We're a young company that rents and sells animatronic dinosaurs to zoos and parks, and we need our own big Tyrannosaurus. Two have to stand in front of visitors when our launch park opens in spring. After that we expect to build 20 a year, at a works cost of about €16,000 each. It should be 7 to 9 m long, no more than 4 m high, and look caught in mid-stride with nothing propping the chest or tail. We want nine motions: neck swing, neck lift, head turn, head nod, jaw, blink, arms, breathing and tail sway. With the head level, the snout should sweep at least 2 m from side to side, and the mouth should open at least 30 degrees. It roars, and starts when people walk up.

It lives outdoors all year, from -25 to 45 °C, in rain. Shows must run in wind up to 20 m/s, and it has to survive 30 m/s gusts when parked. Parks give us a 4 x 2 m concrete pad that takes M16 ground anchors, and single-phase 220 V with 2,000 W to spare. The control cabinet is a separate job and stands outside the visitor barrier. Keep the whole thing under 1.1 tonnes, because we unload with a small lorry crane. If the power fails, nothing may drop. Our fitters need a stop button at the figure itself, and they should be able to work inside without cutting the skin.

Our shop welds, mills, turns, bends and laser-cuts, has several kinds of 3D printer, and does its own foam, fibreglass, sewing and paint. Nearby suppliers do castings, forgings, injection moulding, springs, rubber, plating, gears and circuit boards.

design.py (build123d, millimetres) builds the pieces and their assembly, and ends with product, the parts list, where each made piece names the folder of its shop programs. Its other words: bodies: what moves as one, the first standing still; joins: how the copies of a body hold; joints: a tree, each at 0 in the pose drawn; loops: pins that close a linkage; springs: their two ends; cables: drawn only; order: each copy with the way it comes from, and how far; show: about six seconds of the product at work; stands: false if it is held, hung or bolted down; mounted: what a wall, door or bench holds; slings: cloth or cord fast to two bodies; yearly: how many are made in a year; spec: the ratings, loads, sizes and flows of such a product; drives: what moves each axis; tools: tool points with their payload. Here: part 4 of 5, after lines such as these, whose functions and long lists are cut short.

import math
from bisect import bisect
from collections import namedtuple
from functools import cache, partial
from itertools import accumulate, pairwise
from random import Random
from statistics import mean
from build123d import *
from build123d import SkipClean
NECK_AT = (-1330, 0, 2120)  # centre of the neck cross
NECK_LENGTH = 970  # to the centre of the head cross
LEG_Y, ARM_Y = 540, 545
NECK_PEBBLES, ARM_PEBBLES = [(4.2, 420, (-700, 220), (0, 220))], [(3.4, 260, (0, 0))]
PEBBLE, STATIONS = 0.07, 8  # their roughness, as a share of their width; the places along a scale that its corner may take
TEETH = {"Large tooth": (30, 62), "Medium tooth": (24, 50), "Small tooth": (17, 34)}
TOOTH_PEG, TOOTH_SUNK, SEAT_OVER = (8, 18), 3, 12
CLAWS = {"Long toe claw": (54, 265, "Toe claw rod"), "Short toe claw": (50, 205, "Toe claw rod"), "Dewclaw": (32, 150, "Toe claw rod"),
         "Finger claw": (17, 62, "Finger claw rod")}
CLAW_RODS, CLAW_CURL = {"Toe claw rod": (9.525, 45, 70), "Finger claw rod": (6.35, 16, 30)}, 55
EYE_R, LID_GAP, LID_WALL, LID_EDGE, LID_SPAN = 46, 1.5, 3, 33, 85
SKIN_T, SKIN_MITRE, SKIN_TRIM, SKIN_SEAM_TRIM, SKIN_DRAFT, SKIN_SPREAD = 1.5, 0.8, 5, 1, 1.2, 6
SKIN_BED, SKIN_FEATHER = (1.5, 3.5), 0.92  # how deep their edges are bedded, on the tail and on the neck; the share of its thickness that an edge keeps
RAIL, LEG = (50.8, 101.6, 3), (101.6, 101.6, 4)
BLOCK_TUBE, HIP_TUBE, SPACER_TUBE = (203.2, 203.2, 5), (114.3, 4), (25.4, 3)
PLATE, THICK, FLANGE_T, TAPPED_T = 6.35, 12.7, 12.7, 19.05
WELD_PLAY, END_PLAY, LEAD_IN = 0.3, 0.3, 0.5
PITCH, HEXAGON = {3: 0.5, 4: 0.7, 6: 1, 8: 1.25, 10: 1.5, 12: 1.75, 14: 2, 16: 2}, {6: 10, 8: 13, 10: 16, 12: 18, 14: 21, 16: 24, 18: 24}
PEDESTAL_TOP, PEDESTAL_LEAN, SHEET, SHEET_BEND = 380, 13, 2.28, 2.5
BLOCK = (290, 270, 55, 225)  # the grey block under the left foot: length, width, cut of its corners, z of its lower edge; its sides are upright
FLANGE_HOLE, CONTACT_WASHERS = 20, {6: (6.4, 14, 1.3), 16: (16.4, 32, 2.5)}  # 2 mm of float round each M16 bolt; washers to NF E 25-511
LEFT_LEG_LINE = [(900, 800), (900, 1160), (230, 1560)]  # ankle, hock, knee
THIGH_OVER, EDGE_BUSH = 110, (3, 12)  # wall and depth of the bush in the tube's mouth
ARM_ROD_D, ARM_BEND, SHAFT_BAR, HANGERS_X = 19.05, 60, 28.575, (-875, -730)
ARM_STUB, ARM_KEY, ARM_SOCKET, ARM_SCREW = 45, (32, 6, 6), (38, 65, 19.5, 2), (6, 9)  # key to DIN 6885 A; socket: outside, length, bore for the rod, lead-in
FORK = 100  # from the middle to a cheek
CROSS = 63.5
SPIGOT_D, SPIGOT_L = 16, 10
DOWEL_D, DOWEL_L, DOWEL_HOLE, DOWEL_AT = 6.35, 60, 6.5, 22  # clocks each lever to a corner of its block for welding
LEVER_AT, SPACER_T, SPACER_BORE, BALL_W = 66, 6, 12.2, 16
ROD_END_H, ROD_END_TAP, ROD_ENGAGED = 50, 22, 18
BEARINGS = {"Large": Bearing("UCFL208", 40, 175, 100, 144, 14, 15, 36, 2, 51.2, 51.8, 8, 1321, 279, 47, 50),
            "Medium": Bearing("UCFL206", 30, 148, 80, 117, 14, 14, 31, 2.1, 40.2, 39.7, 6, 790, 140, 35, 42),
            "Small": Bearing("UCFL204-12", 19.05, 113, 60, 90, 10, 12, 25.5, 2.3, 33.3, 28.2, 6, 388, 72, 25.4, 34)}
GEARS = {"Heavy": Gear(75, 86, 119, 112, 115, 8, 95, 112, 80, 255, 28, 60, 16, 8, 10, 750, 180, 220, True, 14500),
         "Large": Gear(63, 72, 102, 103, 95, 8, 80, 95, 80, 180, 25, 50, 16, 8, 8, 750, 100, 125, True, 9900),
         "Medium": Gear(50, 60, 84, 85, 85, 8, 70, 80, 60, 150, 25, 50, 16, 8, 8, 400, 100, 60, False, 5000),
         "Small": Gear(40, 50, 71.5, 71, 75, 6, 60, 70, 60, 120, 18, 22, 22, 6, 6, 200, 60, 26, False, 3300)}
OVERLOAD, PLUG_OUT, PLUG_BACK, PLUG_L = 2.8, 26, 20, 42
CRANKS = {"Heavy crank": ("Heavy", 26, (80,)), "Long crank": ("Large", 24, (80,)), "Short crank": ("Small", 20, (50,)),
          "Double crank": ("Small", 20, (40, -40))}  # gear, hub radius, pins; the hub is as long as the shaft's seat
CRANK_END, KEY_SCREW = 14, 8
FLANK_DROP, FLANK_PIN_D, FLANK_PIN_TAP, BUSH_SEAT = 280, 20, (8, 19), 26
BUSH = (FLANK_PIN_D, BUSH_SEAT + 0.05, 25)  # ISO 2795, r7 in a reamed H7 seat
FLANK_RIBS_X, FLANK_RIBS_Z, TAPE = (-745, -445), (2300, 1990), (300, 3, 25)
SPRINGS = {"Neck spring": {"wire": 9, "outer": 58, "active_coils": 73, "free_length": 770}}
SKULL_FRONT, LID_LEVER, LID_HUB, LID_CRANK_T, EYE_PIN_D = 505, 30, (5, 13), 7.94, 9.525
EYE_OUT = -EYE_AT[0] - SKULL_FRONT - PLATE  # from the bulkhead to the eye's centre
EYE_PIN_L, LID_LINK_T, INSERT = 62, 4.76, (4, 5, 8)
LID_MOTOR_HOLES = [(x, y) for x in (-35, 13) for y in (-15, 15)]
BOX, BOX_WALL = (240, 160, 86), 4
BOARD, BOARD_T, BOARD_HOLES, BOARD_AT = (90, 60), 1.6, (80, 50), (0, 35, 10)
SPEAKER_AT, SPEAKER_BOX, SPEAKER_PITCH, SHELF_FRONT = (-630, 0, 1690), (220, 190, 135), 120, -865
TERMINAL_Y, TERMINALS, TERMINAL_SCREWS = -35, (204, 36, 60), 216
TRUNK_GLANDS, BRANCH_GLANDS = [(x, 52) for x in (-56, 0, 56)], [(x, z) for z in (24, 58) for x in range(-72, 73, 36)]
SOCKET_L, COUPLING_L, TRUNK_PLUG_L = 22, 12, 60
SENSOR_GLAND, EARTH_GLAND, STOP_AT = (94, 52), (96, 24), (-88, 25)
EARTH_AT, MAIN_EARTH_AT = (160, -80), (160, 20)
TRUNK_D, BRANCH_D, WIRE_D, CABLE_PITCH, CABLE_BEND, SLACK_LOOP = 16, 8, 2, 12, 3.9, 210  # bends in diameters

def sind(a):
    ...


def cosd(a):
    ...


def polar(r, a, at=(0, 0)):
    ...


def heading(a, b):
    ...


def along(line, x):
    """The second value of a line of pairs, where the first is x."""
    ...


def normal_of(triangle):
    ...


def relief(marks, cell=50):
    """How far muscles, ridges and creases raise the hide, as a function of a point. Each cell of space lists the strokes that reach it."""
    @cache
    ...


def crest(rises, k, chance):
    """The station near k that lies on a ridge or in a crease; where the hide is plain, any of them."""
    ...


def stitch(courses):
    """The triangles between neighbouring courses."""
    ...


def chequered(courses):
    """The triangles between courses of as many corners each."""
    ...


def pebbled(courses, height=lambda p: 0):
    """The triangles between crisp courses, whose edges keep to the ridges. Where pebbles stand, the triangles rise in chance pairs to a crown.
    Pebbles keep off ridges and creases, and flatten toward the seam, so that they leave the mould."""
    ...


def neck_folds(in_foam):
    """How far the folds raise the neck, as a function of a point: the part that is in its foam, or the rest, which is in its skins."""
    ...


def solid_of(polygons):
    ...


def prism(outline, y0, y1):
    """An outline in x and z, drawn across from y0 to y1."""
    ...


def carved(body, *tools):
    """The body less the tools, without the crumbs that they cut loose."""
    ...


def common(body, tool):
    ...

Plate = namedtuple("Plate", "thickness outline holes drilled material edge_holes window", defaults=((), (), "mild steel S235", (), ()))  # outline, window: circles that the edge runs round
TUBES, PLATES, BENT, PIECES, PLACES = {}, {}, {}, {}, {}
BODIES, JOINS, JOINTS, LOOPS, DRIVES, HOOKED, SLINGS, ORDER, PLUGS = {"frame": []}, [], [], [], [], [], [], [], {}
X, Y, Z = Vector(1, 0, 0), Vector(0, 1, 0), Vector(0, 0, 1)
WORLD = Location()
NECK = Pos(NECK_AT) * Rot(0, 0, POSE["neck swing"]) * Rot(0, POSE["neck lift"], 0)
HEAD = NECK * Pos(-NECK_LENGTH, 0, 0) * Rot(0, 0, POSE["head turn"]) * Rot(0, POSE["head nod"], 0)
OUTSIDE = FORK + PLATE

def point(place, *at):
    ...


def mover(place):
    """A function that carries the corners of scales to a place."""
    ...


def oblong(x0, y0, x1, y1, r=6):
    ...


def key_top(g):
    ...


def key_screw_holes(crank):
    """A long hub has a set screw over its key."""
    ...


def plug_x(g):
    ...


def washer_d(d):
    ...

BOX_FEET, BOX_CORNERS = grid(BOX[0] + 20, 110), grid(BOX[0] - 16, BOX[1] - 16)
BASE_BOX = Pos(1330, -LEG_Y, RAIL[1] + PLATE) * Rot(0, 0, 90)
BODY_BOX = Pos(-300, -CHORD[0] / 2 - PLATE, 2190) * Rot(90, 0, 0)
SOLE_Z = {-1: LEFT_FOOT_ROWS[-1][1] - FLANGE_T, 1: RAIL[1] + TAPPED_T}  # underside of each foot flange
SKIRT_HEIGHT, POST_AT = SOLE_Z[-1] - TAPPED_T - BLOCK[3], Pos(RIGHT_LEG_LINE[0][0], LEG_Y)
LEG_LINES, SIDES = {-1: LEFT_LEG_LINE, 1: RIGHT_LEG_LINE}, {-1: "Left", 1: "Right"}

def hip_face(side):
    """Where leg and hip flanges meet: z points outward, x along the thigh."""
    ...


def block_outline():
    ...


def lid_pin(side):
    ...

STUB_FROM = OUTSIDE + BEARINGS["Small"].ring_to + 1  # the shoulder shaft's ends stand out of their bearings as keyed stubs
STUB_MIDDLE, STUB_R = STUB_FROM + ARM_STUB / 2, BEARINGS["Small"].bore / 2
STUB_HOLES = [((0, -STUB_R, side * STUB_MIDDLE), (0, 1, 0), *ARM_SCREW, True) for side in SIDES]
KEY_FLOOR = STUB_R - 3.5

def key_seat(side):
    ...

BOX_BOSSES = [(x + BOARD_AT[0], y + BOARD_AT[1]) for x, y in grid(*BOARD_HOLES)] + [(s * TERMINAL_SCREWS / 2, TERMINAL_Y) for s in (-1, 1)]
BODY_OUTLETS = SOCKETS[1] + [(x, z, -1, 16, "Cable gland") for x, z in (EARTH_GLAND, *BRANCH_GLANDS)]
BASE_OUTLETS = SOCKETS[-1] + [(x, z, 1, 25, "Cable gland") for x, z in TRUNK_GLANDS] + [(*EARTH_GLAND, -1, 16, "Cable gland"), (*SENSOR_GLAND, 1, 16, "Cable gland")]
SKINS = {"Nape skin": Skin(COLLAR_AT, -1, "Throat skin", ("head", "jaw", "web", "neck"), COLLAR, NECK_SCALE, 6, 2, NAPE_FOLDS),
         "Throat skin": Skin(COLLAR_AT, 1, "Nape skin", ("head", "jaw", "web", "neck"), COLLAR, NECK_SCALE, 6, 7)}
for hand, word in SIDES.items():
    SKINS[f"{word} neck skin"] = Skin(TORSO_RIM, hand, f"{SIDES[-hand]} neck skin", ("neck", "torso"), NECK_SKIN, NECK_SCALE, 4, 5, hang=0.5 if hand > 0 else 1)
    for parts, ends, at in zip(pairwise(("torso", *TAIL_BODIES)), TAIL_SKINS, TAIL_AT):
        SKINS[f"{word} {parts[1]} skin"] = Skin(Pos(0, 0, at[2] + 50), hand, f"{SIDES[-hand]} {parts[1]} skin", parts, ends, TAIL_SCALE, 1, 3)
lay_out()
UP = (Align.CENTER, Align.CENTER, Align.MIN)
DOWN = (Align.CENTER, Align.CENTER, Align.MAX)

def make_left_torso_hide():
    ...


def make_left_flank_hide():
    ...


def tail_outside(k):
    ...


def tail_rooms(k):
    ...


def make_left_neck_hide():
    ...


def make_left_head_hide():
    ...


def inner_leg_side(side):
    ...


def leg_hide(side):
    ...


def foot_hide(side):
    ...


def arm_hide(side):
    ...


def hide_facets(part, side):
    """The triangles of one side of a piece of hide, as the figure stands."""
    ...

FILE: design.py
def highest(triangles, rows, columns):
    """The greatest height of triangles of (row, column, height) over each point of a grid."""
    found = {}
    for a, b, c in triangles:
        area = (b[0] - a[0]) * (c[1] - a[1]) - (b[1] - a[1]) * (c[0] - a[0])
        us, vs = (range(max(math.ceil(min(w) - 1e-3), 0), min(math.floor(max(w) + 1e-3), last) + 1) for w, last in zip(zip(a, b, c), (rows, columns)))
        for i, j in ((i, j) for i in us for j in vs if area and len(vs) < columns / 2):
            s, t = ((i - a[0]) * (c[1] - a[1]) - (j - a[1]) * (c[0] - a[0])) / area, ((j - a[1]) * (b[0] - a[0]) - (i - a[0]) * (b[1] - a[1])) / area
            if min(s, t, 1 - s - t) > -1e-3:
                found[i, j] = max(found.get((i, j), 0), a[2] + s * (b[2] - a[2]) + t * (c[2] - a[2]))
    return [[along(known, i) for i in range(rows + 1)] for known in ([(i, found[i, j]) for i in range(rows + 1) if (i, j) in found] for j in range(columns + 1))]

@cache
def draped(name):
    """The courses of a skin. It lies on the hide, bridges its gaps, and is bedded into it at the edges."""
    place, side, _, over, length, size, ease, lift, folds, hang = SKINS[name]
    x0, x1 = length[0] - SKIN_TRIM, length[1] + SKIN_TRIM
    back, to_neck, on_neck = mover(place.inverse()), mover(NECK.inverse() * place), "neck" in over

    @cache
    def unrolled(corner):
        x, y, z = back(corner)
        return x, heading((0, 0), (side * y, z)), math.hypot(y, z)

    facets = [[unrolled(p) for p in corners] for part in over for s in SIDES for corners in hide_facets(part, s)]
    girth = math.pi * mean(a[2] for a, _, _ in facets if x0 < a[0] < x1)
    rows, columns = round((x1 - x0) / (0.87 * size)), STATIONS * round(girth / size)
    h = highest([[((x - x0) / (x1 - x0) * rows, (90 - v) / 180 * columns, r) for x, v, r in corners] for corners in facets], rows, columns)
    for _ in range(ease):
        h = [[line[0], *[max(b, (a + c) / 2) for a, b, c in zip(line, line[1:], line[2:])], line[-1]] for line in h]
    if on_neck:  # it stands clear of the flanks of the foam's folds
        h = [[h[j][0], *[*map(max, zip(*h[max(j - 2, 0):j + 3]))][1:-1], h[j][-1]] for j in range(columns + 1)]
    chance, courses, folded, dewlap = Random(rows), [], relief(folds), neck_folds(in_foam=False)
    for i in range(rows + 1):
        spot = lambda j, r: (x0 + (x1 - x0) * i / rows, side * r * sind(180 * j / columns), r * cosd(180 * j / columns))
        rise = lambda p: (lift + folded(p) + (on_neck and hang * max(dewlap(to_neck(p)), 0))) * (min(i / 2.5, (rows - i) / 2.5, 1) if on_neck else 1)
        radii = [line[i] + (rise(spot(j, line[i])) if 0 < i < rows else -SKIN_BED[on_neck]) for j, line in enumerate(h)]
        stations = sorted({0, *range(i % 2 * STATIONS // 2, columns, STATIONS), columns})
        if on_neck:
            stations = [crest(radii, j, chance) for j in stations]
        rough = PEBBLE * size * (0 < i < rows) / (1 + 3 * on_neck)
        courses.append([spot(j, radii[j] + rough * chance.uniform(-1, 1) * (0 < j < columns)) for j in stations])
    return courses


def drafted(course):
    """The levels of a course's corners, each further from the middle than the one before."""
    half, zs = len(course) // 2, [z for _, _, z in course]
    return [*accumulate(zs[half::-1], lambda a, b: max(a + SKIN_DRAFT, b))][:0:-1] + [*accumulate(zs[half:], lambda a, b: min(a - SKIN_DRAFT, b))]


def skin_pad(name):
    """The face that a skin is drawn over, a little larger than the skin. It has draft, and spreads to meet the other half at its seams."""
    _, side, mate, *_ = SKINS[name]
    courses, spread = [], lambda k: math.exp(-(k / SKIN_SPREAD) ** 2)
    for course, other in zip(draped(name), draped(mate)):
        zs, both = drafted(course), drafted(course) + drafted(other)
        zs = [z + (max(both) - zs[0]) * spread(k) + (min(both) - zs[-1]) * spread(len(zs) - 1 - k) for k, z in enumerate(zs)]
        top, bottom = ((course[0][0], -side * SKIN_SEAM_TRIM, z) for z in (max(both), min(both)))
        courses.append([top, *[(x, y, z) for (x, y, _), z in zip(course, zs)][1:-1], bottom])
    return courses


@cache
def skin_facets(name):
    """The triangles of its pad. The neck's pebbles run on over its skins, short of their edges."""
    place, _, _, over, (x0, x1), size, *_ = SKINS[name]
    to_neck, on_neck = mover(NECK.inverse() * place), relief(NECK_PEBBLES)
    height = lambda p: on_neck(to_neck(p)) * (x0 + size / 2 < p[0] < x1 - size / 2 and abs(p[1]) > size)
    return list(pebbled(skin_pad(name), height) if "neck" in over else stitch(skin_pad(name)))


def rim_of(courses):
    return [*courses[0], *[c[-1] for c in courses[1:-1]], *courses[-1][::-1], *[c[0] for c in courses[-2::-1]]]


def rim_walls(courses, behind):
    return chequered([rim_of(courses), [*map(behind, rim_of(courses))]])


def backed(courses, behind, facets):
    """The solid between the facets of courses and the points behind each of their corners."""
    return solid_of([*facets, *[[*map(behind, corners)] for corners in facets], *rim_walls(courses, behind)])


def cloth(courses, side, facets, square=()):
    """Cloth on that side of a pad, mitred at its sharpest folds. The corners in square stay in their planes across x."""
    normals, turned_out = {}, [Vector(normal_of(corners)) for corners in facets]
    outward = math.copysign(SKIN_T, side * sum(normal.Y for normal in turned_out))
    for corners, normal in zip(facets, turned_out):
        for corner in corners:
            normals.setdefault(corner, []).append(normal)

    @cache
    def behind(corner):
        total = sum(normals[corner], Vector())
        for _ in normals[corner]:
            total += min(normals[corner], key=total.dot)
        out = (total - X * total.X).normalized() * SKIN_FEATHER if corner in square else total.normalized()
        thinnest = min(map(out.dot, normals[corner]))
        return tuple(Vector(corner) + out * (outward * min(max(SKIN_MITRE / thinnest, 1), 1 / SKIN_MITRE)))
    return backed(courses, behind, facets)


def skin(name):
    """Its front and rear edges are feathered into the hide."""
    side, (x0, x1), courses = SKINS[name].side, SKINS[name].length, skin_pad(name)
    return common(cloth(courses, side, skin_facets(name), courses[0] + courses[-1]), prism([(x0, -1000), (x1, -1000), (x1, 1000), (x0, 1000)], 0, side * 1000))


def tooth(d, length):
    with BuildPart() as part:
        for share, size, lean in ((0, 1, 0), (0.3, 0.92, 0.01), (0.65, 0.6, 0.06), (1, 0.09, 0.17)):
            with BuildSketch(Plane.XY.offset(share * (length + TOOTH_SUNK) - TOOTH_SUNK)), Locations((lean * length, 0)):
                Circle(size * d / 2)
        loft()
        Cylinder((TOOTH_PEG[0] - 0.2) / 2, TOOTH_PEG[1], align=DOWN)
        chamfer(part.edges().sort_by(Axis.Z)[0], 1)
    return part.part


def claw_bore(rod):
    return round(CLAW_RODS[rod][0] + 0.17, 1)


def curved_claw(radius, length, rod):
    bend = length / math.radians(CLAW_CURL)
    with BuildPart() as part:
        for share, size in ((0, 1), (0.25, 0.93), (0.5, 0.72), (0.75, 0.43), (1, 0.06)):
            a = share * CLAW_CURL
            with BuildSketch(Plane((bend * (1 - cosd(a)), 0, bend * sind(a)), x_dir=(cosd(a), 0, -sind(a)), z_dir=(sind(a), 0, cosd(a)))):
                Ellipse(radius * size, 0.82 * radius * size)
        loft()
        Cylinder(claw_bore(rod) / 2, CLAW_RODS[rod][1] + 1, align=UP, mode=Mode.SUBTRACT)
    return part.part


def make_eye():
    with BuildPart() as part:
        with Locations((0, 0, EYE_OUT)):
            Sphere(EYE_R, rotation=(0, 0, 180))
        Cylinder(EYE_PIN_D / 2 + 0.05, EYE_PIN_L, align=UP, mode=Mode.SUBTRACT)
        Cylinder(EYE_R, EYE_OUT - EYE_R + 1, align=UP, mode=Mode.SUBTRACT)
        with BuildSketch(Plane((0, 0, EYE_OUT), x_dir=Y, z_dir=(cosd(12), 0, sind(12))).offset(EYE_R - 16)):  # the open slit of the pupil
            Ellipse(24, 5)
        extrude(amount=20, mode=Mode.SUBTRACT)
    return part.part


def make_left_eyelid():
    inner, outer = EYE_R + LID_GAP, EYE_R + LID_GAP + LID_WALL
    with BuildPart() as part:
        with BuildSketch(Plane((0, 0, EYE_OUT), x_dir=(*polar(1, LID_EDGE), 0), z_dir=(*polar(1, LID_EDGE - 90), 0))):
            with BuildLine():
                a, b = (CenterArc((0, 0), r, -82, 150) for r in (inner, outer))
                Line(a @ 0, b @ 0)
                Line(a @ 1, b @ 1)
            make_face()
        revolve(revolution_arc=LID_SPAN)
        with Locations((0, 0, 0.3)):
            Cylinder(10, EYE_OUT - EYE_R + 0.3, align=UP)
        extrude(Pos(0, 0, LID_HUB[0]) * outline_face([(0, 0, 9), (*lid_pin(-1), 6)]), LID_HUB[1] - LID_HUB[0])
        Cylinder(EYE_PIN_D / 2 + 0.15, EYE_OUT, align=UP, mode=Mode.SUBTRACT)
        with Locations(lid_pin(-1)):
            Cylinder(INSERT[1] / 2, LID_HUB[1], align=UP, mode=Mode.SUBTRACT)
    return part.part


def make_right_eyelid():
    return make_left_eyelid().mirror(Plane.YZ)


# ---- Steel pieces
def tangents(circles):
    """The straight edges of an outline that runs anticlockwise round circles (x, y, radius); a negative radius is a hollow."""
    for (*a, r), (*b, s) in pairwise([*circles, circles[0]]):
        normal = heading(a, b) - math.degrees(math.acos((r - s) / math.dist(a, b)))
        yield polar(r, normal, a), polar(s, normal, b)


def outline_face(circles):
    edges = list(tangents(circles))
    with BuildSketch(mode=Mode.PRIVATE) as sketch:
        with BuildLine():
            for (a, b), (c, _) in pairwise([*edges, edges[0]]):
                straight = Line(a, b)
                if math.dist(b, c) > 1e-6:
                    TangentArc(b, c, tangent=straight % 1)
        make_face()
    return sketch.sketch


def flat(sheet):
    with BuildPart() as part:
        extrude(outline_face(sheet.outline), sheet.thickness, Z)
        if sheet.window:
            extrude(outline_face(sheet.window), sheet.thickness, Z, mode=Mode.SUBTRACT)
        for x, y, d, *_ in (*sheet.holes, *sheet.drilled):
            with Locations((x, y)):
                Hole(d / 2)
        if sheet.edge_holes:
            add(drills(sheet.edge_holes), mode=Mode.SUBTRACT)
    return part.part


def stock_face(section):
    """Round bar (d), round tube (d, wall) or rectangular tube (width, height, wall)."""
    with BuildSketch(mode=Mode.PRIVATE) as sketch:
        if len(section) == 3:
            width, height, wall = section
            RectangleRounded(width, height, 2 * wall)
            RectangleRounded(width - 2 * wall, height - 2 * wall, wall, mode=Mode.SUBTRACT)
        else:
            Circle(section[0] / 2)
            if len(section) == 2:
                Circle(section[0] / 2 - section[1], mode=Mode.SUBTRACT)
    return sketch.sketch


def drills(holes):
    return [Solid.make_cylinder(d / 2, depth, Plane(at, z_dir=to)) for at, to, d, depth, _ in holes]


def sawn(bar):
    spare = bar.section[0] * any(bar.mitres)
    with BuildPart() as part:
        extrude(Pos(0, 0, -spare) * stock_face(bar.section), bar.length + 2 * spare)
        if spare:
            for z, mitre, keep in zip((0, bar.length), bar.mitres, (Keep.TOP, Keep.BOTTOM)):
                split(bisect_by=Plane((0, 0, z), z_dir=(0, -sind(mitre), cosd(mitre))), keep=keep)
        if bar.holes:
            add(drills(bar.holes), mode=Mode.SUBTRACT)
    return part.part


def bent_rod(rod):
    with BuildPart() as part:
        with BuildLine() as line:
            FilletPolyline(*rod.path, radius=rod.radius)
        a, b, c = (Vector(p) for p in rod.path[:3])
        sweep(Plane(a, x_dir=(b - a).cross(c - b), z_dir=b - a) * stock_face(rod.section), line.wire())
    return part.part


def skirt_line():
    """The outer corners of half the block's skirt."""
    return [(BLOCK[0] / 2, WELD_PLAY), *block_outline()[:4], (-BLOCK[0] / 2, WELD_PLAY)]


def make_block_skirt():
    with BuildPart() as part:
        with BuildSketch() as section:
            Polygon(*block_outline(), align=None)
            fillet(section.vertices(), SHEET_BEND + SHEET)
            offset(amount=-SHEET, mode=Mode.SUBTRACT)
        extrude(amount=SKIRT_HEIGHT)
        split(bisect_by=Plane((0, WELD_PLAY, 0), z_dir=Y))
    return part.part


def stepped(steps, start):
    """Half section (radius, z) of a pin of (diameter, end) steps, with a lead-in on each free edge."""
    points = [(0, start)]
    for k, (d, end) in enumerate(steps):
        before, after = (steps[j][0] if 0 <= j < len(steps) else 0 for j in (k - 1, k + 1))
        points += [(d / 2 - LEAD_IN, start), (d / 2, start + LEAD_IN)] if before < d else [(d / 2, start)]
        points += [(d / 2, end - LEAD_IN), (d / 2 - LEAD_IN, end)] if after < d else [(d / 2, end)]
        start = end
    return [*points, (0, start)]


def turned(profile, bore=0, depth=0):
    with BuildPart() as part:
        with BuildSketch(Plane.XZ):
            Polygon(*profile, align=None)
        revolve()
        if bore:
            with Locations((0, 0, profile[-1][1])):
                Cylinder(bore / 2, depth, align=DOWN, mode=Mode.SUBTRACT)
    return part.part


def shoulder_profile(b):
    """A collar for the lever, a shoulder for each bearing, and h7 journals that run on as the stubs."""
    shoulder, end = OUTSIDE + b.ring_from - END_PLAY, STUB_FROM + ARM_STUB
    return stepped([(b.bore - 0.02, -shoulder), (b.seat, -LEVER_AT), (SHAFT_BAR, LEVER_AT), (b.seat, shoulder), (b.bore - 0.02, end)], -end)


PINS = {  # spigot, collar, lever seat and h7 journal of the trunnions; spigot, collar and running journal of the pins
    **{f"{size} trunnion": stepped([(SPIGOT_D - 0.2, 0), (b.collar, LEVER_AT - CROSS / 2), (b.seat, OUTSIDE + b.ring_from - END_PLAY - CROSS / 2),
                                    (b.bore - 0.02, OUTSIDE + b.ring_to + 1 - CROSS / 2)], -SPIGOT_L) for size, b in BEARINGS.items()},
    "Flank pin": stepped([(SPIGOT_D - 0.2, 0), (32, FORK - LEVER_AT - 2 * THICK - END_PLAY), (FLANK_PIN_D - 0.05, FORK - LEVER_AT + END_PLAY)], -6),
    "Rod end spacer": stepped([(17, SPACER_T)], 0),
    "Shoulder shaft": shoulder_profile(BEARINGS["Small"]),
    "Arm socket": stepped([ARM_SOCKET[:2]], 0)}
SOCKET_HOLES = [((-ARM_SOCKET[0] / 2, 0, ARM_STUB / 2), (1, 0, 0), d, depth, False) for d, depth in ((11.2, 1), (6.6, 12))]  # spot face and screw hole
SOCKET_BORE, SOCKET_KEYWAY = round(2 * STUB_R + 0.03, 2), (ARM_KEY[1] + 0.04, KEY_FLOOR + ARM_KEY[2] + 0.3)


def make_shoulder_shaft():
    with BuildPart() as part:
        add(turned(PINS["Shoulder shaft"]))
        with BuildSketch(*map(key_seat, SIDES)):
            SlotOverall(*ARM_KEY[:2])
        extrude(amount=ARM_KEY[2], mode=Mode.SUBTRACT)
        add(drills(STUB_HOLES), mode=Mode.SUBTRACT)
    return part.part


def make_arm_socket():
    _, length, rod_bore, lead_in = ARM_SOCKET
    with BuildPart() as part:
        add(turned(PINS["Arm socket"], rod_bore, length - ARM_STUB))
        Hole(SOCKET_BORE / 2)
        Cone(STUB_R + lead_in, STUB_R, lead_in, align=UP, mode=Mode.SUBTRACT)
        Box(SOCKET_KEYWAY[1], SOCKET_KEYWAY[0], length, align=(Align.MIN, Align.CENTER, Align.MIN), mode=Mode.SUBTRACT)
        add(drills(SOCKET_HOLES), mode=Mode.SUBTRACT)
    return part.part


def make_flank_pin():
    return turned(PINS["Flank pin"], *FLANK_PIN_TAP)


def make_rod_end_spacer():
    return turned(PINS["Rod end spacer"], SPACER_BORE, SPACER_T)


BLOCK_HOLES = [(at, to, d, CROSS, False) for d, off in ((SPIGOT_D, 0), (DOWEL_HOLE, DOWEL_AT))
               for at, to in (((off, off, CROSS / 2), (0, 0, -1)), ((-off, CROSS / 2, off), (0, -1, 0)))]


def make_hinge_block():
    with BuildPart() as part:
        Box(CROSS, CROSS, CROSS)
        add(drills(BLOCK_HOLES), mode=Mode.SUBTRACT)
        chamfer([wire.edge() for side in part.faces().filter_by(GeomType.PLANE) for wire in side.inner_wires()], LEAD_IN)
    return part.part


def crank_outline(name):
    _, hub, pins = CRANKS[name]
    return [circle for x in pins for circle in ((0, 0, hub), (x, 0, CRANK_END))]


def crank(name):
    size, hub, pins = CRANKS[name]
    g = GEARS[size]
    with BuildPart() as part:
        extrude(outline_face(crank_outline(name)), g.arm, Z)
        if g.seat > g.arm:
            Cylinder(hub, g.seat - g.arm, align=DOWN)
            add(drills(key_screw_holes(name)), mode=Mode.SUBTRACT)
        Hole(g.shaft / 2)
        chamfer(part.faces().sort_by(Axis.Z)[-1].inner_wires()[0].edges(), LEAD_IN)
        with Locations((0, 0, g.arm)):
            Box(key_top(g) + 0.3, g.key, g.seat, align=(Align.MIN, Align.CENTER, Align.MAX), mode=Mode.SUBTRACT)
        with Locations(*[(x, 0) for x in pins]):
            Hole(6)
    return part.part


def coil(sizes):
    outer, wire, length = sizes["outer"], sizes["wire"], sizes["fitted_length"]
    with BuildPart() as part:
        extrude(Pos(0, 0, outer / 2) * stock_face((outer, wire)), length - outer)
        with BuildSketch(Plane.XZ), Locations((0, (outer - wire) / 2), (0, length - (outer - wire) / 2)):
            add(stock_face((outer, wire)))
        extrude(amount=wire / 2, both=True)
        Box(2 * outer, 2 * outer, length, align=UP, mode=Mode.INTERSECT)
    return part.part


def make_eyelid_driver_board():
    with BuildPart() as part:
        Box(*BOARD, BOARD_T, align=UP)
        with GridLocations(*BOARD_HOLES, 2, 2):
            Hole(1.6)
    return part.part


# ---- Bought parts
def cap_screw(d, length):
    with BuildPart() as part:
        Cylinder({3: 5.5, 4: 7, 6: 10, 8: 13, 10: 16, 12: 18}[d] / 2, d, align=UP)
        Cylinder(d / 2, length, align=DOWN)
        with BuildSketch(Plane.XY.offset(d)):
            RegularPolygon({3: 2.5, 4: 3, 6: 5, 8: 6, 10: 8, 12: 10}[d] / 2, 6, major_radius=False)
        extrude(amount=-0.55 * d, mode=Mode.SUBTRACT)
    return part.part


def hexagon_bolt(d, length):
    with BuildPart() as part:
        with BuildSketch():
            RegularPolygon(HEXAGON[d] / 2, 6, major_radius=False)
        extrude(amount={6: 4, 10: 6.4, 14: 8.8, 16: 10}[d])
        Cylinder(d / 2, length, align=DOWN)
    return part.part


def hexagon_nut(d, height, collar=0):
    with BuildPart() as part:
        with BuildSketch():
            RegularPolygon(HEXAGON[d] / 2, 6, major_radius=False)
        extrude(amount=height)
        if collar:
            Cylinder(0.45 * HEXAGON[d], collar, align=UP)
        Hole(d / 2)
    return part.part


def set_screw(d, length):
    with BuildPart() as part:
        Cylinder(d / 2, length, align=DOWN)
        with BuildSketch():
            RegularPolygon(d / 4, 6, major_radius=False)
        extrude(amount=-0.39 * length, mode=Mode.SUBTRACT)
    return part.part


def threaded_rod(d, length):
    with BuildPart() as part:
        Cylinder(d / 2, length, align=DOWN)
    return part.part


def bush(bore, outside, length):
    with BuildPart() as part:
        Cylinder(outside / 2, length, align=UP)
        Hole(bore / 2)
    return part.part


def make_flank_tape():
    with BuildPart() as part:
        Box(*TAPE)
    return part.part


def make_brass_insert():
    with BuildPart() as part:
        Cylinder(INSERT[1] / 2, INSERT[2], align=DOWN)
        Hole(INSERT[0] / 2)
    return part.part


def bearing_housing(b):
    ear = (b.length - b.pitch) / 2
    with BuildPart() as part:
        extrude(outline_face([(0, 0, b.width / 2), (0, b.pitch / 2, ear), (0, 0, b.width / 2), (0, -b.pitch / 2, ear)]), b.flange, Z)
        with Locations((0, 0, b.flange)):
            Cone(b.width / 2 - 2, 0.45 * b.width, b.hub - b.flange, align=UP)
        with Locations(Pos(0, 0, (b.flange + b.hub) / 2) * Rot(0, 0, -140) * Rot(0, 90, 0)):  # grease nipple
            Cylinder(3, b.width / 2 + 6, align=UP)
        Hole(b.rim / 2 + 0.05)
        with Locations((0, 0, b.hub / 2)):  # raceway
            Cylinder(b.rim / 2 + 5.05, 10.1, mode=Mode.SUBTRACT)
        with Locations((0, b.pitch / 2), (0, -b.pitch / 2)):
            Hole(b.bolt / 2 + 1)
    return part.part


def bearing_ring(b):
    with BuildPart() as part:
        with Locations((0, 0, b.ring_from)):
            Cylinder(b.rim / 2, b.ring_to - b.ring_from, align=UP)
        with Locations((0, 0, b.hub / 2)):  # the row of balls
            Cylinder(b.rim / 2 + 5, 10)
        Hole(b.bore / 2 + 0.005)
        with Locations(Pos(0, 0, b.ring_to - 4.5) * Rot(0, 0, 135) * Rot(0, 90, 0)):
            Cylinder(b.grub / 2, b.rim, align=UP, mode=Mode.SUBTRACT)
        with Locations((0, 0, b.ring_from)):
            Cone(b.bore / 2 + 1, b.bore / 2 - 1, 2, align=UP, mode=Mode.SUBTRACT)
    return part.part


def gear_case(g):
    with BuildPart() as part:
        with BuildSketch(Plane.XY.offset(6)), Locations((0, (g.top - g.half) / 2)):
            RectangleRounded(2 * g.half, g.top + g.half, 14)
        extrude(amount=g.thick - 12)
        Cylinder(g.circle / 2 + 9, g.thick, align=UP)  # side flanges
        Cylinder(g.spigot / 2, 3, align=DOWN)
        for start, length, size in ((g.half, g.input - g.half, g.servo + 4), (g.input, g.servo_length, g.servo)):  # input flange, servo
            with BuildSketch(Plane.YZ.offset(start)), Locations((g.centres, g.thick / 2)):
                RectangleRounded(size, size, 8)
            extrude(amount=length)
        with Locations((plug_x(g), g.centres, g.thick / 2)):  # socket
            Cylinder(8.5, g.servo / 2 + 12, rotation=(90, 0, 0), align=UP)
        Hole(g.shaft / 2 + 4.05)
        with Locations((0, 0, g.thick / 2)):  # room of the worm wheel
            Cylinder(0.75 * g.centres + 0.5, 20.1, mode=Mode.SUBTRACT)
        with PolarLocations(g.circle / 2, 4, 45):
            Cylinder(g.bolt / 2, 14, align=UP, mode=Mode.SUBTRACT)
    return part.part


def gear_shaft(g):
    shoulder = LEVER_AT + g.arm - OUTSIDE
    end = shoulder - g.seat + 0.5
    with BuildPart() as part:
        with BuildSketch(Plane.XZ):
            Polygon(*stepped([(g.shaft - 0.02, shoulder), (g.shaft + 8, g.thick / 2 - 10), (1.5 * g.centres, g.thick / 2 + 10), (g.shaft + 8, g.thick)], end), align=None)
        revolve()
        with Locations((0, 0, end + 1)):  # key
            Box(key_top(g), g.key - 0.02, g.seat - 2, align=(Align.MIN, Align.CENTER, Align.MIN))
        with Locations((0, 0, end)):
            Cylinder(g.end_screw / 2, 19.5, align=UP, mode=Mode.SUBTRACT)
    return part.part


def make_motor_plug():
    with BuildPart() as part:
        with Locations((0, -13, 0)):
            Cylinder(11.5, 35, rotation=(-90, 0, 0), align=UP)
        Cylinder(9, PLUG_L, rotation=(0, 90, 0), align=UP)
        with Locations((0, 14, 0)):
            Cylinder(8.5, 8, rotation=(-90, 0, 0), align=UP, mode=Mode.SUBTRACT)
    return part.part


def make_rod_end():
    with BuildPart() as part:
        Cylinder(15, 12)
        with BuildSketch(Plane.YZ.offset(13)):
            Circle(8.75)
        extrude(amount=ROD_END_H - 13)
        with BuildSketch(Plane.YZ.offset(ROD_END_H)):
            RegularPolygon(9.5, 6, major_radius=False)
        extrude(amount=-6.5)
        with BuildSketch(Plane.YZ.offset(ROD_END_H)):
            Circle(6)
        extrude(amount=-ROD_END_TAP, mode=Mode.SUBTRACT)
        Sphere(11.15, mode=Mode.SUBTRACT)
    return part.part


def make_rod_end_ball():
    with BuildPart() as part:
        Sphere(11.11)
        Cylinder(12, BALL_W, mode=Mode.INTERSECT)
        Hole(6.02)
    return part.part


def make_eyelid_motor():
    with BuildPart() as part:
        with BuildSketch(), Locations((-11, 0)):
            RectangleRounded(58, 40, 3)
        extrude(amount=-33)
        Cylinder(6.5, 1, align=UP)
        with Locations((-40, 0, -16.5)):
            Cylinder(15.75, 60, rotation=(0, -90, 0), align=UP)
        Hole(4.05)
        with Locations((0, 0, -16.5)):  # room of the worm wheel
            Cylinder(12.5, 8.1, mode=Mode.SUBTRACT)
        with Locations(*LID_MOTOR_HOLES):
            Cylinder(2, 6.5, align=DOWN, mode=Mode.SUBTRACT)
    return part.part


def make_eyelid_motor_shaft():
    with BuildPart() as part:
        with BuildSketch(Plane.XZ):
            Polygon(*stepped([(8, -20.5), (24, -12.5), (7.98, 20)], -33), align=None)
        revolve()
        with Locations((0, 5, 3)):
            Box(8, 4, 17, align=UP, mode=Mode.SUBTRACT)
    return part.part


def make_shoulder_screw():
    with BuildPart() as part:
        with BuildSketch(Plane.XZ):
            Polygon((0, -8), (2, -8), (2, -2), (1.5, -2), (1.5, 0), (2.5, 0), (2.5, 6), (4.5, 6), (4.5, 10), (0, 10), align=None)
        revolve()
        with BuildSketch(Plane.XY.offset(10)):
            RegularPolygon(1.25, 6, major_radius=False)
        extrude(amount=-2, mode=Mode.SUBTRACT)
    return part.part


def junction_box(outlets):
    with BuildPart() as part:
        with BuildSketch():
            RectangleRounded(*BOX[:2], 8)
        extrude(amount=BOX[2])
        with BuildSketch():  # fixing flanges, outside the sealed room
            RectangleRounded(BOX[0] + 40, 130, 5)
        extrude(amount=BOX_WALL)
        with BuildSketch(Plane.XY.offset(BOX_WALL)):
            Rectangle(BOX[0] - 2 * BOX_WALL, BOX[1] - 2 * BOX_WALL)
            with Locations(*BOX_CORNERS):
                Circle(7, mode=Mode.SUBTRACT)
        extrude(amount=BOX[2], mode=Mode.SUBTRACT)
        with Locations(*[(*p, BOARD_AT[2]) for p in BOX_BOSSES]):
            Cylinder(4, BOARD_AT[2] - BOX_WALL, align=DOWN)
            Cylinder(1.5, 8, align=DOWN, mode=Mode.SUBTRACT)
        with Locations(*[(*p, BOX[2]) for p in BOX_CORNERS]):
            Cylinder(2, 12, align=DOWN, mode=Mode.SUBTRACT)
        with Locations(*BOX_FEET):
            Cylinder(2.25, BOX_WALL, align=UP, mode=Mode.SUBTRACT)
        for x, z, side, d, _ in outlets:
            with Locations((x, side * BOX[1] / 2, z)):
                Cylinder(d / 2, 2 * BOX_WALL, rotation=(90, 0, 0), mode=Mode.SUBTRACT)
    return part.part


def box_lid(*holes):
    return flat(Plate(BOX_WALL, oblong(-BOX[0] / 2, -BOX[1] / 2, BOX[0] / 2, BOX[1] / 2, 8), [*holes, *[(*p, 4.5) for p in BOX_CORNERS]]))


def make_terminal_row():
    with BuildPart() as part:
        Box(*TERMINALS, align=UP)
        Box(TERMINAL_SCREWS + 10, 20, 3, align=UP)
        with Locations(*[(x, 0) for x, _ in BOX_BOSSES[4:]]):
            Hole(1.7)
        with Locations((0, 0, TERMINALS[2])), GridLocations(10, 18, 16, 2):
            Box(5, 6, 8, mode=Mode.SUBTRACT)
    return part.part


def gland(d, bore):
    with BuildPart() as part:
        Cylinder(d / 2, 8, align=DOWN)
        with BuildSketch():
            RegularPolygon(0.6 * d, 6, major_radius=False)
        extrude(amount=5)
        Cylinder(0.58 * d, d + 6, align=UP)
        chamfer(part.edges().sort_by(Axis.Z)[-1], 2.5)
        Hole(bore / 2)
    return part.part


def panel_socket(d):
    with BuildPart() as part:
        Cylinder(d / 2, 8, align=DOWN)
        with BuildSketch():
            RegularPolygon(d / 2 + 3, 6, major_radius=False)
        extrude(amount=5)
        Cylinder(d / 2, SOCKET_L, align=UP)
        with BuildSketch(Plane.XY.offset(SOCKET_L)):
            Circle(d / 2 - 3)
            with Locations((0, d / 2 - 3)):  # key
                Rectangle(3, 4, mode=Mode.SUBTRACT)
        extrude(amount=-14, mode=Mode.SUBTRACT)
    return part.part


def trunk_plug(d):
    r, tail = d / 2, TRUNK_D / 2 + 4
    return turned([(0, 0), (r, 0), (r, -COUPLING_L), (r + 3, -COUPLING_L), (r + 3, 10), (r, 12), (r, 38), (tail, 46), (tail, TRUNK_PLUG_L), (0, TRUNK_PLUG_L)])


def make_edge_bush():
    wall, depth = EDGE_BUSH
    bore = LEG[0] - 2 * LEG[2]
    with BuildPart() as part:
        with BuildSketch():
            RectangleRounded(*LEG[:2], 2 * LEG[2])
        extrude(amount=wall)
        with BuildSketch():
            RectangleRounded(bore, bore, LEG[2])
        extrude(amount=-depth)
        with BuildSketch():
            RectangleRounded(bore - 2 * wall, bore - 2 * wall, LEG[2])
        extrude(amount=depth, both=True, mode=Mode.SUBTRACT)
        fillet(part.faces().sort_by(Axis.Z)[-1].inner_wires()[0].edges(), wall - 0.5)
    return part.part


def make_contact_washer_m6():
    return bush(*CONTACT_WASHERS[6])


def make_contact_washer_m16():
    return bush(*CONTACT_WASHERS[16])


def make_arm_key():
    with BuildPart() as part:
        with BuildSketch():
            SlotOverall(ARM_KEY[0] - 0.1, ARM_KEY[1] - 0.02)
        extrude(amount=ARM_KEY[2])
    return part.part


def make_earth_lug():
    with BuildPart() as part:
        extrude(outline_face([(0, 0, 6), (-16, 0, 3)]), 1, Z)
        with Locations((-18, 0, 0)):
            Box(12, 9, 9, align=UP)
        Hole(3.2)
    return part.part


def make_emergency_stop_button():
    with BuildPart() as part:
        with BuildSketch(Plane.XZ):
            Polygon((0, -47), (10.5, -47), (10.5, -13), (11, -13), (11, 0), (14.75, 0), (14.75, 11), (9, 11), (9, 20), (20, 20), (20, 39), (0, 39), align=None)
        revolve()
        fillet(part.edges().sort_by(Axis.Z)[-1], 9)
    return part.part


def make_grommet():
    wall = BLOCK_TUBE[2]
    return turned([(9.5, -wall - 2), (14, -wall - 2), (14, -wall), (12.5, -wall), (12.5, 0), (15.5, 0), (15.5, 2.5), (9.5, 2.5)])


def make_visitor_sensor():
    return turned([(0, -40), (9, -40), (9, 0), (12, 0), (12, 12), (8, 17), (0, 18)])


def make_loudspeaker():
    with BuildPart() as part:
        with BuildSketch():
            RectangleRounded(*SPEAKER_BOX[:2], 18)
        extrude(amount=SPEAKER_BOX[2])
        with Locations((0, 0, SPEAKER_BOX[2])):
            Cone(22, 72, 28, align=DOWN, mode=Mode.SUBTRACT)
        with GridLocations(SPEAKER_PITCH, SPEAKER_PITCH, 2, 2):
            Cylinder(3, 12, align=UP, mode=Mode.SUBTRACT)
    return part.part


# ---- The pieces that follow from the lists above
def make_base_end_member():
    return sawn(TUBES["Base end member"])


def make_base_rail():
    return sawn(TUBES["Base rail"])


def make_base_cross_member():
    return sawn(TUBES["Base cross member"])


def make_anchor_lug():
    return flat(PLATES["Anchor lug"])


def make_foot_block():
    return sawn(TUBES["Foot block"])


def make_tapped_flange():
    return flat(PLATES["Tapped flange"])


def make_base_end_cap():
    return flat(PLATES["Base end cap"])


def make_block_top():
    return flat(PLATES["Block top"])


def make_front_pedestal_side():
    return flat(PLATES["Front pedestal side"])


def make_front_pedestal_end():
    return flat(PLATES["Front pedestal end"])


def make_front_pedestal_lid():
    return flat(PLATES["Front pedestal lid"])


def make_rear_pedestal_side():
    return flat(PLATES["Rear pedestal side"])


def make_rear_pedestal_end():
    return flat(PLATES["Rear pedestal end"])


def make_rear_pedestal_lid():
    return flat(PLATES["Rear pedestal lid"])


def make_flank_gusset():
    return flat(PLATES["Flank gusset"])


def make_shoulder_gaiter():
    return flat(PLATES["Shoulder gaiter"])


def make_box_tray():
    return flat(PLATES["Box tray"])


def make_sensor_bracket():
    return flat(PLATES["Sensor bracket"])


def make_bolted_flange():
    return flat(PLATES["Bolted flange"])


def make_left_foot_post():
    return sawn(TUBES["Left foot post"])


def make_left_shin_tube():
    return sawn(TUBES["Left shin tube"])


def make_left_thigh_tube():
    return sawn(TUBES["Left thigh tube"])


def make_right_foot_post():
    return sawn(TUBES["Right foot post"])


def make_right_thigh_tube():
    return sawn(TUBES["Right thigh tube"])


def make_lower_chord():
    return sawn(TUBES["Lower chord"])


def make_lower_swing_cheek():
    return flat(PLATES["Lower swing cheek"])


def make_spine_post():
    return sawn(TUBES["Spine post"])


def make_breathing_bulkhead():
    return flat(PLATES["Breathing bulkhead"])


def make_hip_beam():
    return sawn(TUBES["Hip beam"])


def make_upper_chord():
    return sawn(TUBES["Upper chord"])


def make_upper_swing_cheek():
    return flat(PLATES["Upper swing cheek"])


def make_pelvis_gusset():
    return flat(PLATES["Pelvis gusset"])


def make_lower_sway_cheek():
    return flat(PLATES["Lower sway cheek"])


def make_tail_chord():
    return sawn(TUBES["Tail chord"])


def make_upper_sway_cheek():
    return flat(PLATES["Upper sway cheek"])


def make_front_lifting_post():
    return sawn(TUBES["Front lifting post"])


def make_lifting_eye():
    return flat(PLATES["Lifting eye"])


def make_rear_lifting_post():
    return sawn(TUBES["Rear lifting post"])


def make_shoulder_hanger():
    return sawn(TUBES["Shoulder hanger"])


def make_shoulder_cheek():
    return flat(PLATES["Shoulder cheek"])


def make_speaker_shelf():
    return flat(PLATES["Speaker shelf"])


def make_torso_hoop_a():
    return bent_rod(BENT["Torso hoop A"])


def make_torso_hoop_b():
    return bent_rod(BENT["Torso hoop B"])


def make_torso_hoop_c():
    return bent_rod(BENT["Torso hoop C"])


def make_torso_hoop_d():
    return bent_rod(BENT["Torso hoop D"])


def make_back_half_hoop():
    return bent_rod(BENT["Back half hoop"])


def make_large_trunnion():
    return turned(PINS["Large trunnion"])


def make_swing_lever():
    return flat(PLATES["Swing lever"])


def make_lift_mast():
    return flat(PLATES["Lift mast"])


def make_medium_trunnion():
    return turned(PINS["Medium trunnion"])


def make_turn_lever():
    return flat(PLATES["Turn lever"])


def make_nod_lever():
    return flat(PLATES["Nod lever"])


def make_turn_cheek():
    return flat(PLATES["Turn cheek"])


def make_neck_beam():
    return sawn(TUBES["Neck beam"])


def make_neck_cheek():
    return flat(PLATES["Neck cheek"])


def make_neck_hoop_a():
    return bent_rod(BENT["Neck hoop A"])


def make_neck_hoop_b():
    return bent_rod(BENT["Neck hoop B"])


def make_eye_bulkhead():
    return flat(PLATES["Eye bulkhead"])


def make_left_skull_cheek():
    return flat(PLATES["Left skull cheek"])


def make_eye_pin():
    return sawn(TUBES["Eye pin"])


def make_right_skull_cheek():
    return flat(PLATES["Right skull cheek"])


def make_eyelid_stop():
    return sawn(TUBES["Eyelid stop"])


def make_snout_tube():
    return sawn(TUBES["Snout tube"])


def make_snout_brace():
    return flat(PLATES["Snout brace"])


def make_skull_hoop_a():
    return bent_rod(BENT["Skull hoop A"])


def make_skull_hoop_b():
    return bent_rod(BENT["Skull hoop B"])


def make_skull_hoop_c():
    return bent_rod(BENT["Skull hoop C"])


def make_skull_hoop_d():
    return bent_rod(BENT["Skull hoop D"])


def make_small_trunnion():
    return turned(PINS["Small trunnion"])


def make_small_lever():
    return flat(PLATES["Small lever"])


def make_jaw_keel():
    return flat(PLATES["Jaw keel"])


def make_jaw_spar():
    return sawn(TUBES["Jaw spar"])


def make_jaw_cross_tube():
    return sawn(TUBES["Jaw cross tube"])


def make_jaw_hoop():
    return bent_rod(BENT["Jaw hoop"])


def make_sway_lever():
    return flat(PLATES["Sway lever"])


def make_tail_root_beam():
    return sawn(TUBES["Tail root beam"])


def make_tail_cheek():
    return flat(PLATES["Tail cheek"])


def make_fork_post():
    return sawn(TUBES["Fork post"])


def make_tail_root_hoop_a():
    return bent_rod(BENT["Tail root hoop A"])


def make_tail_root_hoop_b():
    return bent_rod(BENT["Tail root hoop B"])


def make_tail_middle_beam():
    return sawn(TUBES["Tail middle beam"])


def make_tail_middle_hoop_a():
    return bent_rod(BENT["Tail middle hoop A"])


def make_tail_middle_hoop_b():
    return bent_rod(BENT["Tail middle hoop B"])


def make_tip_lever():
    return flat(PLATES["Tip lever"])


def make_tail_spar():
    return bent_rod(BENT["Tail spar"])

def make_tail_end_hoop_a():
    return bent_rod(BENT["Tail end hoop A"])


def make_tail_end_hoop_b():
    return bent_rod(BENT["Tail end hoop B"])


def make_small_gear_motor():
    return gear_case(GEARS["Small"])


def make_small_gear_motor_shaft():
    return gear_shaft(GEARS["Small"])


def make_cap_screw_m6x16():
    return cap_screw(6, 16)


def make_double_crank():
    return crank("Double crank")


def make_crank_washer_m6():
    return bush(6.4, washer_d(6), 1.5)


def make_flank_arm():
    return flat(PLATES["Flank arm"])


def make_flank_doubler():
    return flat(PLATES["Flank doubler"])


def make_flank_rib():
    return sawn(TUBES["Flank rib"])


def make_flank_bush():
    return bush(*BUSH)


def make_crank_washer_m8():
    return bush(8.4, washer_d(8), 1.5)


def make_cap_screw_m8x16():
    return cap_screw(8, 16)


def make_threaded_rod_m12x308():
    return threaded_rod(12, 308)


def make_jam_nut():
    return hexagon_nut(12, 6)


def make_cap_screw_m12x35():
    return cap_screw(12, 35)


def make_small_bearing_housing():
    return bearing_housing(BEARINGS["Small"])


def make_small_bearing_inner_ring():
    return bearing_ring(BEARINGS["Small"])


def make_lock_nut_m10():
    return hexagon_nut(10, 8.4, 11.4)


def make_bolt_m10x35():
    return hexagon_bolt(10, 35)


def make_set_screw_m6x6():
    return set_screw(6, 6)


def make_short_crank():
    return crank("Short crank")


def make_threaded_rod_m12x106():
    return threaded_rod(12, 106)


def make_body_junction_box():
    return junction_box(BODY_OUTLETS)


def make_cap_screw_m4x10():
    return cap_screw(4, 10)


def make_cap_screw_m3x10():
    return cap_screw(3, 10)


def make_cable_gland_m25():
    return gland(25, 16.5)


def make_cable_gland_m16():
    return gland(16, 8.5)


def make_body_junction_box_lid():
    return box_lid()


def make_cap_screw_m4x12():
    return cap_screw(4, 12)


def make_cap_screw_m3x8():
    return cap_screw(3, 8)


def make_large_bearing_housing():
    return bearing_housing(BEARINGS["Large"])


def make_large_bearing_inner_ring():
    return bearing_ring(BEARINGS["Large"])


def make_nut_m14():
    return hexagon_nut(14, 12.8)


def make_lock_nut_m14():
    return hexagon_nut(14, 12.8, 17)


def make_bolt_m14x40():
    return hexagon_bolt(14, 40)


def make_set_screw_m8x6():
    return set_screw(8, 6)


def make_medium_gear_motor():
    return gear_case(GEARS["Medium"])


def make_medium_gear_motor_shaft():
    return gear_shaft(GEARS["Medium"])


def make_long_crank():
    return crank("Long crank")


def make_large_gear_motor():
    return gear_case(GEARS["Large"])


def make_large_gear_motor_shaft():
    return gear_shaft(GEARS["Large"])


def make_threaded_rod_m12x236():
    return threaded_rod(12, 236)


def make_medium_bearing_housing():
    return bearing_housing(BEARINGS["Medium"])


def make_medium_bearing_inner_ring():
    return bearing_ring(BEARINGS["Medium"])


def make_neck_spring():
    return coil(SPRINGS["Neck spring"])


def make_neck_hook_spacer():
    return sawn(TUBES["Neck hook spacer"])


def make_lever_spring_pin():
    return sawn(TUBES["Lever spring pin"])


def make_cheek_spring_pin():
    return sawn(TUBES["Cheek spring pin"])


def make_eyelid_link():
    return flat(PLATES["Eyelid link"])


def make_threaded_rod_m12x630():
    return threaded_rod(12, 630)


def make_tail_sway_rod_sleeve():
    return sawn(TUBES["Tail sway rod sleeve"])


def make_tail_middle_rod_sleeve():
    return sawn(TUBES["Tail middle rod sleeve"])


def make_cap_screw_m12x45():
    return cap_screw(12, 45)


def make_lock_nut_m12():
    return hexagon_nut(12, 10.8, 14.4)


def make_threaded_rod_m12x584():
    return threaded_rod(12, 584)


def make_tail_end_rod_sleeve():
    return sawn(TUBES["Tail end rod sleeve"])


def make_right_neck_hide():
    return make_left_neck_hide().mirror(Plane.XZ)


def make_small_tooth():
    return tooth(*TEETH["Small tooth"])


def make_medium_tooth():
    return tooth(*TEETH["Medium tooth"])


def make_large_tooth():
    return tooth(*TEETH["Large tooth"])


def make_right_head_hide():
    return make_left_head_hide().mirror(Plane.XZ)


@cache
def make_left_tail_end_hide():
    return carved(tail_outside(2), *tail_rooms(2))


def make_right_tail_end_hide():
    return make_left_tail_end_hide().mirror(Plane.XZ)


@cache
def make_left_tail_middle_hide():
    return carved(tail_outside(1), *tail_rooms(1))


def make_right_tail_middle_hide():
    return make_left_tail_middle_hide().mirror(Plane.XZ)


@cache
def make_left_tail_root_hide():
    return carved(tail_outside(0), *tail_rooms(0))


def make_right_tail_root_hide():
    return make_left_tail_root_hide().mirror(Plane.XZ)


def make_right_torso_hide():
    return make_left_torso_hide().mirror(Plane.XZ)


def make_right_flank_hide():
    return make_left_flank_hide().mirror(Plane.XZ)


def make_left_arm_rod():
    return bent_rod(BENT["Left arm rod"])


def make_left_arm_hide():
    return arm_hide(-1)


def make_finger_claw_rod():
    return sawn(TUBES["Finger claw rod"])


def make_finger_claw():
    return curved_claw(*CLAWS["Finger claw"])


def make_right_arm_rod():
    return bent_rod(BENT["Right arm rod"])


def make_right_arm_hide():
    return arm_hide(1)


def make_base_junction_box():
    return junction_box(BASE_OUTLETS)


def make_base_junction_box_lid():
    return box_lid((*STOP_AT, 22))


def make_sensor_nut():
    return hexagon_nut(18, 4)


def make_bolt_m16x30():
    return hexagon_bolt(16, 30)


def make_left_foot_hide():
    return foot_hide(-1)


def make_toe_claw_rod():
    return sawn(TUBES["Toe claw rod"])


def make_short_toe_claw():
    return curved_claw(*CLAWS["Short toe claw"])


def make_dewclaw():
    return curved_claw(*CLAWS["Dewclaw"])


def make_left_inner_leg_hide():
    return common(leg_hide(-1), inner_leg_side(-1))


def make_right_foot_hide():
    return foot_hide(1)


def make_long_toe_claw():
    return curved_claw(*CLAWS["Long toe claw"])


def make_right_inner_leg_hide():
    return common(leg_hide(1), inner_leg_side(1))


def make_left_outer_leg_hide():
    return carved(leg_hide(-1), inner_leg_side(-1))


def make_right_outer_leg_hide():
    return carved(leg_hide(1), inner_leg_side(1))


def make_hip_ledge():
    return flat(PLATES["Hip ledge"])


def make_hip_guide():
    return flat(PLATES["Hip guide"])


def make_left_leg_hoop_a():
    return bent_rod(BENT["Left leg hoop A"])


def make_left_leg_hoop_b():
    return bent_rod(BENT["Left leg hoop B"])


def make_left_leg_hoop_c():
    return bent_rod(BENT["Left leg hoop C"])


def make_right_leg_hoop_a():
    return bent_rod(BENT["Right leg hoop A"])


def make_right_leg_hoop_b():
    return bent_rod(BENT["Right leg hoop B"])


def make_chord_cap():
    return flat(PLATES["Chord cap"])


def make_lifting_cap():
    return flat(PLATES["Lifting cap"])


def make_belly_half_hoop():
    return bent_rod(BENT["Belly half hoop"])


def make_back_stringer():
    return bent_rod(BENT["Back stringer"])


def make_belly_stringer():
    return bent_rod(BENT["Belly stringer"])


def make_lever_dowel():
    return sawn(TUBES["Lever dowel"])


def make_neck_bulkhead():
    return flat(PLATES["Neck bulkhead"])


def make_neck_hoop_c():
    return bent_rod(BENT["Neck hoop C"])


def make_nape_stringer():
    return bent_rod(BENT["Nape stringer"])


def make_throat_stringer():
    return bent_rod(BENT["Throat stringer"])


def make_panel_socket_m40():
    return panel_socket(40)


def make_panel_socket_m25():
    return panel_socket(25)


def make_panel_socket_m32():
    return panel_socket(32)


def make_bolt_m6x10():
    return hexagon_bolt(6, 10)


def make_bolt_m6x16():
    return hexagon_bolt(6, 16)


def make_bolt_m14x30():
    return hexagon_bolt(14, 30)


def make_heavy_gear_motor():
    return gear_case(GEARS["Heavy"])


def make_heavy_gear_motor_shaft():
    return gear_shaft(GEARS["Heavy"])


def make_heavy_crank():
    return crank("Heavy crank")


def make_set_screw_m8x8():
    return set_screw(8, 8)


def make_crank_washer_m10():
    return bush(10.5, washer_d(10), 1.5)


def make_cap_screw_m10x16():
    return cap_screw(10, 16)


def make_threaded_rod_m12x151():
    return threaded_rod(12, 151)


def make_threaded_rod_m12x286():
    return threaded_rod(12, 286)


def make_eyelid_crank():
    return flat(PLATES["Eyelid crank"])


def make_set_screw_m4x8():
    return set_screw(4, 8)


def make_threaded_rod_m12x296():
    return threaded_rod(12, 296)


def make_left_neck_skin():
    return skin("Left neck skin")


def make_right_neck_skin():
    return skin("Right neck skin")


@cache
def make_left_tail_root_skin():
    return skin("Left tail root skin")


def make_right_tail_root_skin():
    return make_left_tail_root_skin().mirror(Plane.XZ)


@cache
def make_left_tail_middle_skin():
    return skin("Left tail middle skin")


def make_right_tail_middle_skin():
    return make_left_tail_middle_skin().mirror(Plane.XZ)


@cache
def make_left_tail_end_skin():
    return skin("Left tail end skin")


def make_right_tail_end_skin():
    return make_left_tail_end_skin().mirror(Plane.XZ)


def make_nape_skin():
    return skin("Nape skin")


def make_hip_shim():
    return flat(PLATES["Hip shim"])


def make_bolt_m16x40():
    return hexagon_bolt(16, 40)


def make_trunk_plug_m40():
    return trunk_plug(40)


def make_trunk_plug_m25():
    return trunk_plug(25)


def make_trunk_plug_m32():
    return trunk_plug(32)


def make_throat_skin():
    return skin("Throat skin")


def make_bolt_m14x35():
    return hexagon_bolt(14, 35)


def make_cap_screw_m8x25():
    return cap_screw(8, 25)


def make_cap_screw_m12x50():
    return cap_screw(12, 50)


def make_trunk_socket_m40():
    return panel_socket(40)


def make_trunk_socket_m25():
    return panel_socket(25)


def make_trunk_socket_m32():
    return panel_socket(32)


# ---- Cables
def cable(d, *runs, finish="black rubber"):
    """A cable along runs of (body, place, corners), with rounded bends. The bend that ends a run spans a joint, as a loop of slack."""
    corners = [(body, Vector(point(place, *p))) for body, place, points in runs for p in points]
    ways = [(b - a).normalized() for (_, a), (_, b) in pairwise(corners)]
    through = [(*corners[0], ways[0])]
    for (body, at), (onward, _), a, b in zip(corners[1:], corners[2:], ways, ways[1:]):
        lead = SLACK_LOOP if onward != body else max(CABLE_BEND * d * math.tan(math.radians(a.get_angle(b)) / 2), d / 2)
        through += [(body, at - a * lead, a), (onward, at + b * lead, b)]
    through.append((*corners[-1], ways[-1]))
    return {"d": d, "finish": finish, "through": [[body, [round(v, 2) for v in at], [round(v, 4) for v in to]] for body, at, to in through]}


def plugged(name, lead=45):
    body, at, into = PLUGS[name]
    return body, WORLD, [tuple(Vector(at) - Vector(into) * lead), at]


def from_terminal(box, x, z, side, *further):
    return "frame", box, [(x, TERMINAL_Y + side * TERMINALS[1] / 2, z), *further]


def trunk(lane):
    """From the base box up inside the left leg's tubes, over the hip flange to its plug on the body box."""
    (x, z), (foot, hock, knee), hip = TRUNK_GLANDS[lane + 1], LEFT_LEG_LINE, hip_face(-1)
    low, over = RAIL[1] + PLATE + z, THIGH_OVER + 38
    leg = [(foot[0], x - LEG_Y, low), (foot[0], 18 * lane - LEG_Y, SOLE_Z[-1] - 45), *[(u, 24 * lane - LEG_Y, v) for u, v in (hock, knee)]]
    thigh = [(-60, 30 * lane, FLANGE_T + LEG[0] / 2), (over, 30 * lane, FLANGE_T + LEG[0] / 2), (over, 30 * lane, -200 - 30 * lane)]
    plug = [(x + 150 - 30 * lane, 270 - 30 * lane, z), (x, 270 - 30 * lane, z), (x, BOX[1] / 2 + SOCKET_L + TRUNK_PLUG_L, z)]
    return cable(TRUNK_D, from_terminal(BASE_BOX, x, z, 1), ("frame", WORLD, leg), ("frame", hip, thigh), ("frame", BODY_BOX, plug))


def branch(gland, corners, *runs):
    x, z = BRANCH_GLANDS[gland]
    return cable(BRANCH_D, from_terminal(BODY_BOX, x, z, -1, (x, -155, z)), ("frame", WORLD, corners), *runs)


def neck_branch(lane, corners, *runs):
    """Along the lower chord, and in a loop under the neck cross, which hangs deeper as the neck sinks."""
    y, under = -50 - CABLE_PITCH * lane, CABLE_PITCH * (2 - lane)
    chord = [(point(BODY_BOX, BRANCH_GLANDS[lane][0], 0, 0)[0], y, 1960), (-940, y, 1960), (-1010, y, 1922), (-1110, under, 1922), (NECK_AT[0] - 20, under, 1790)]
    return branch(lane, chord, ("neck", NECK, [(x, under + aside, z) for x, aside, z in corners]), *runs)


def head_branch(lane, corners, *plug):
    """Through the neck's rear bulkhead, and in a free bow of 400 mm over the head cross, which rises further off the bearing as the head comes up."""
    neck = [(-190, 0, -25), (-290, 0, -25), (-450, 0, 203), (-720, 0, 203), (-NECK_LENGTH - 70, 0, 250)]
    return neck_branch(lane, neck, ("head", HEAD, [(-310, CABLE_PITCH * (2 - lane), 40), *corners]), plugged(*plug))


def earth(box):
    (x, z), (u, v), lug = EARTH_GLAND, EARTH_AT, CONTACT_WASHERS[6][2] + 4.5
    return cable(BRANCH_D, from_terminal(box, x, z, -1, (x, -150, z), (u, -150, lug), (u, v - 24, lug)), finish="#7fb82e plastic")
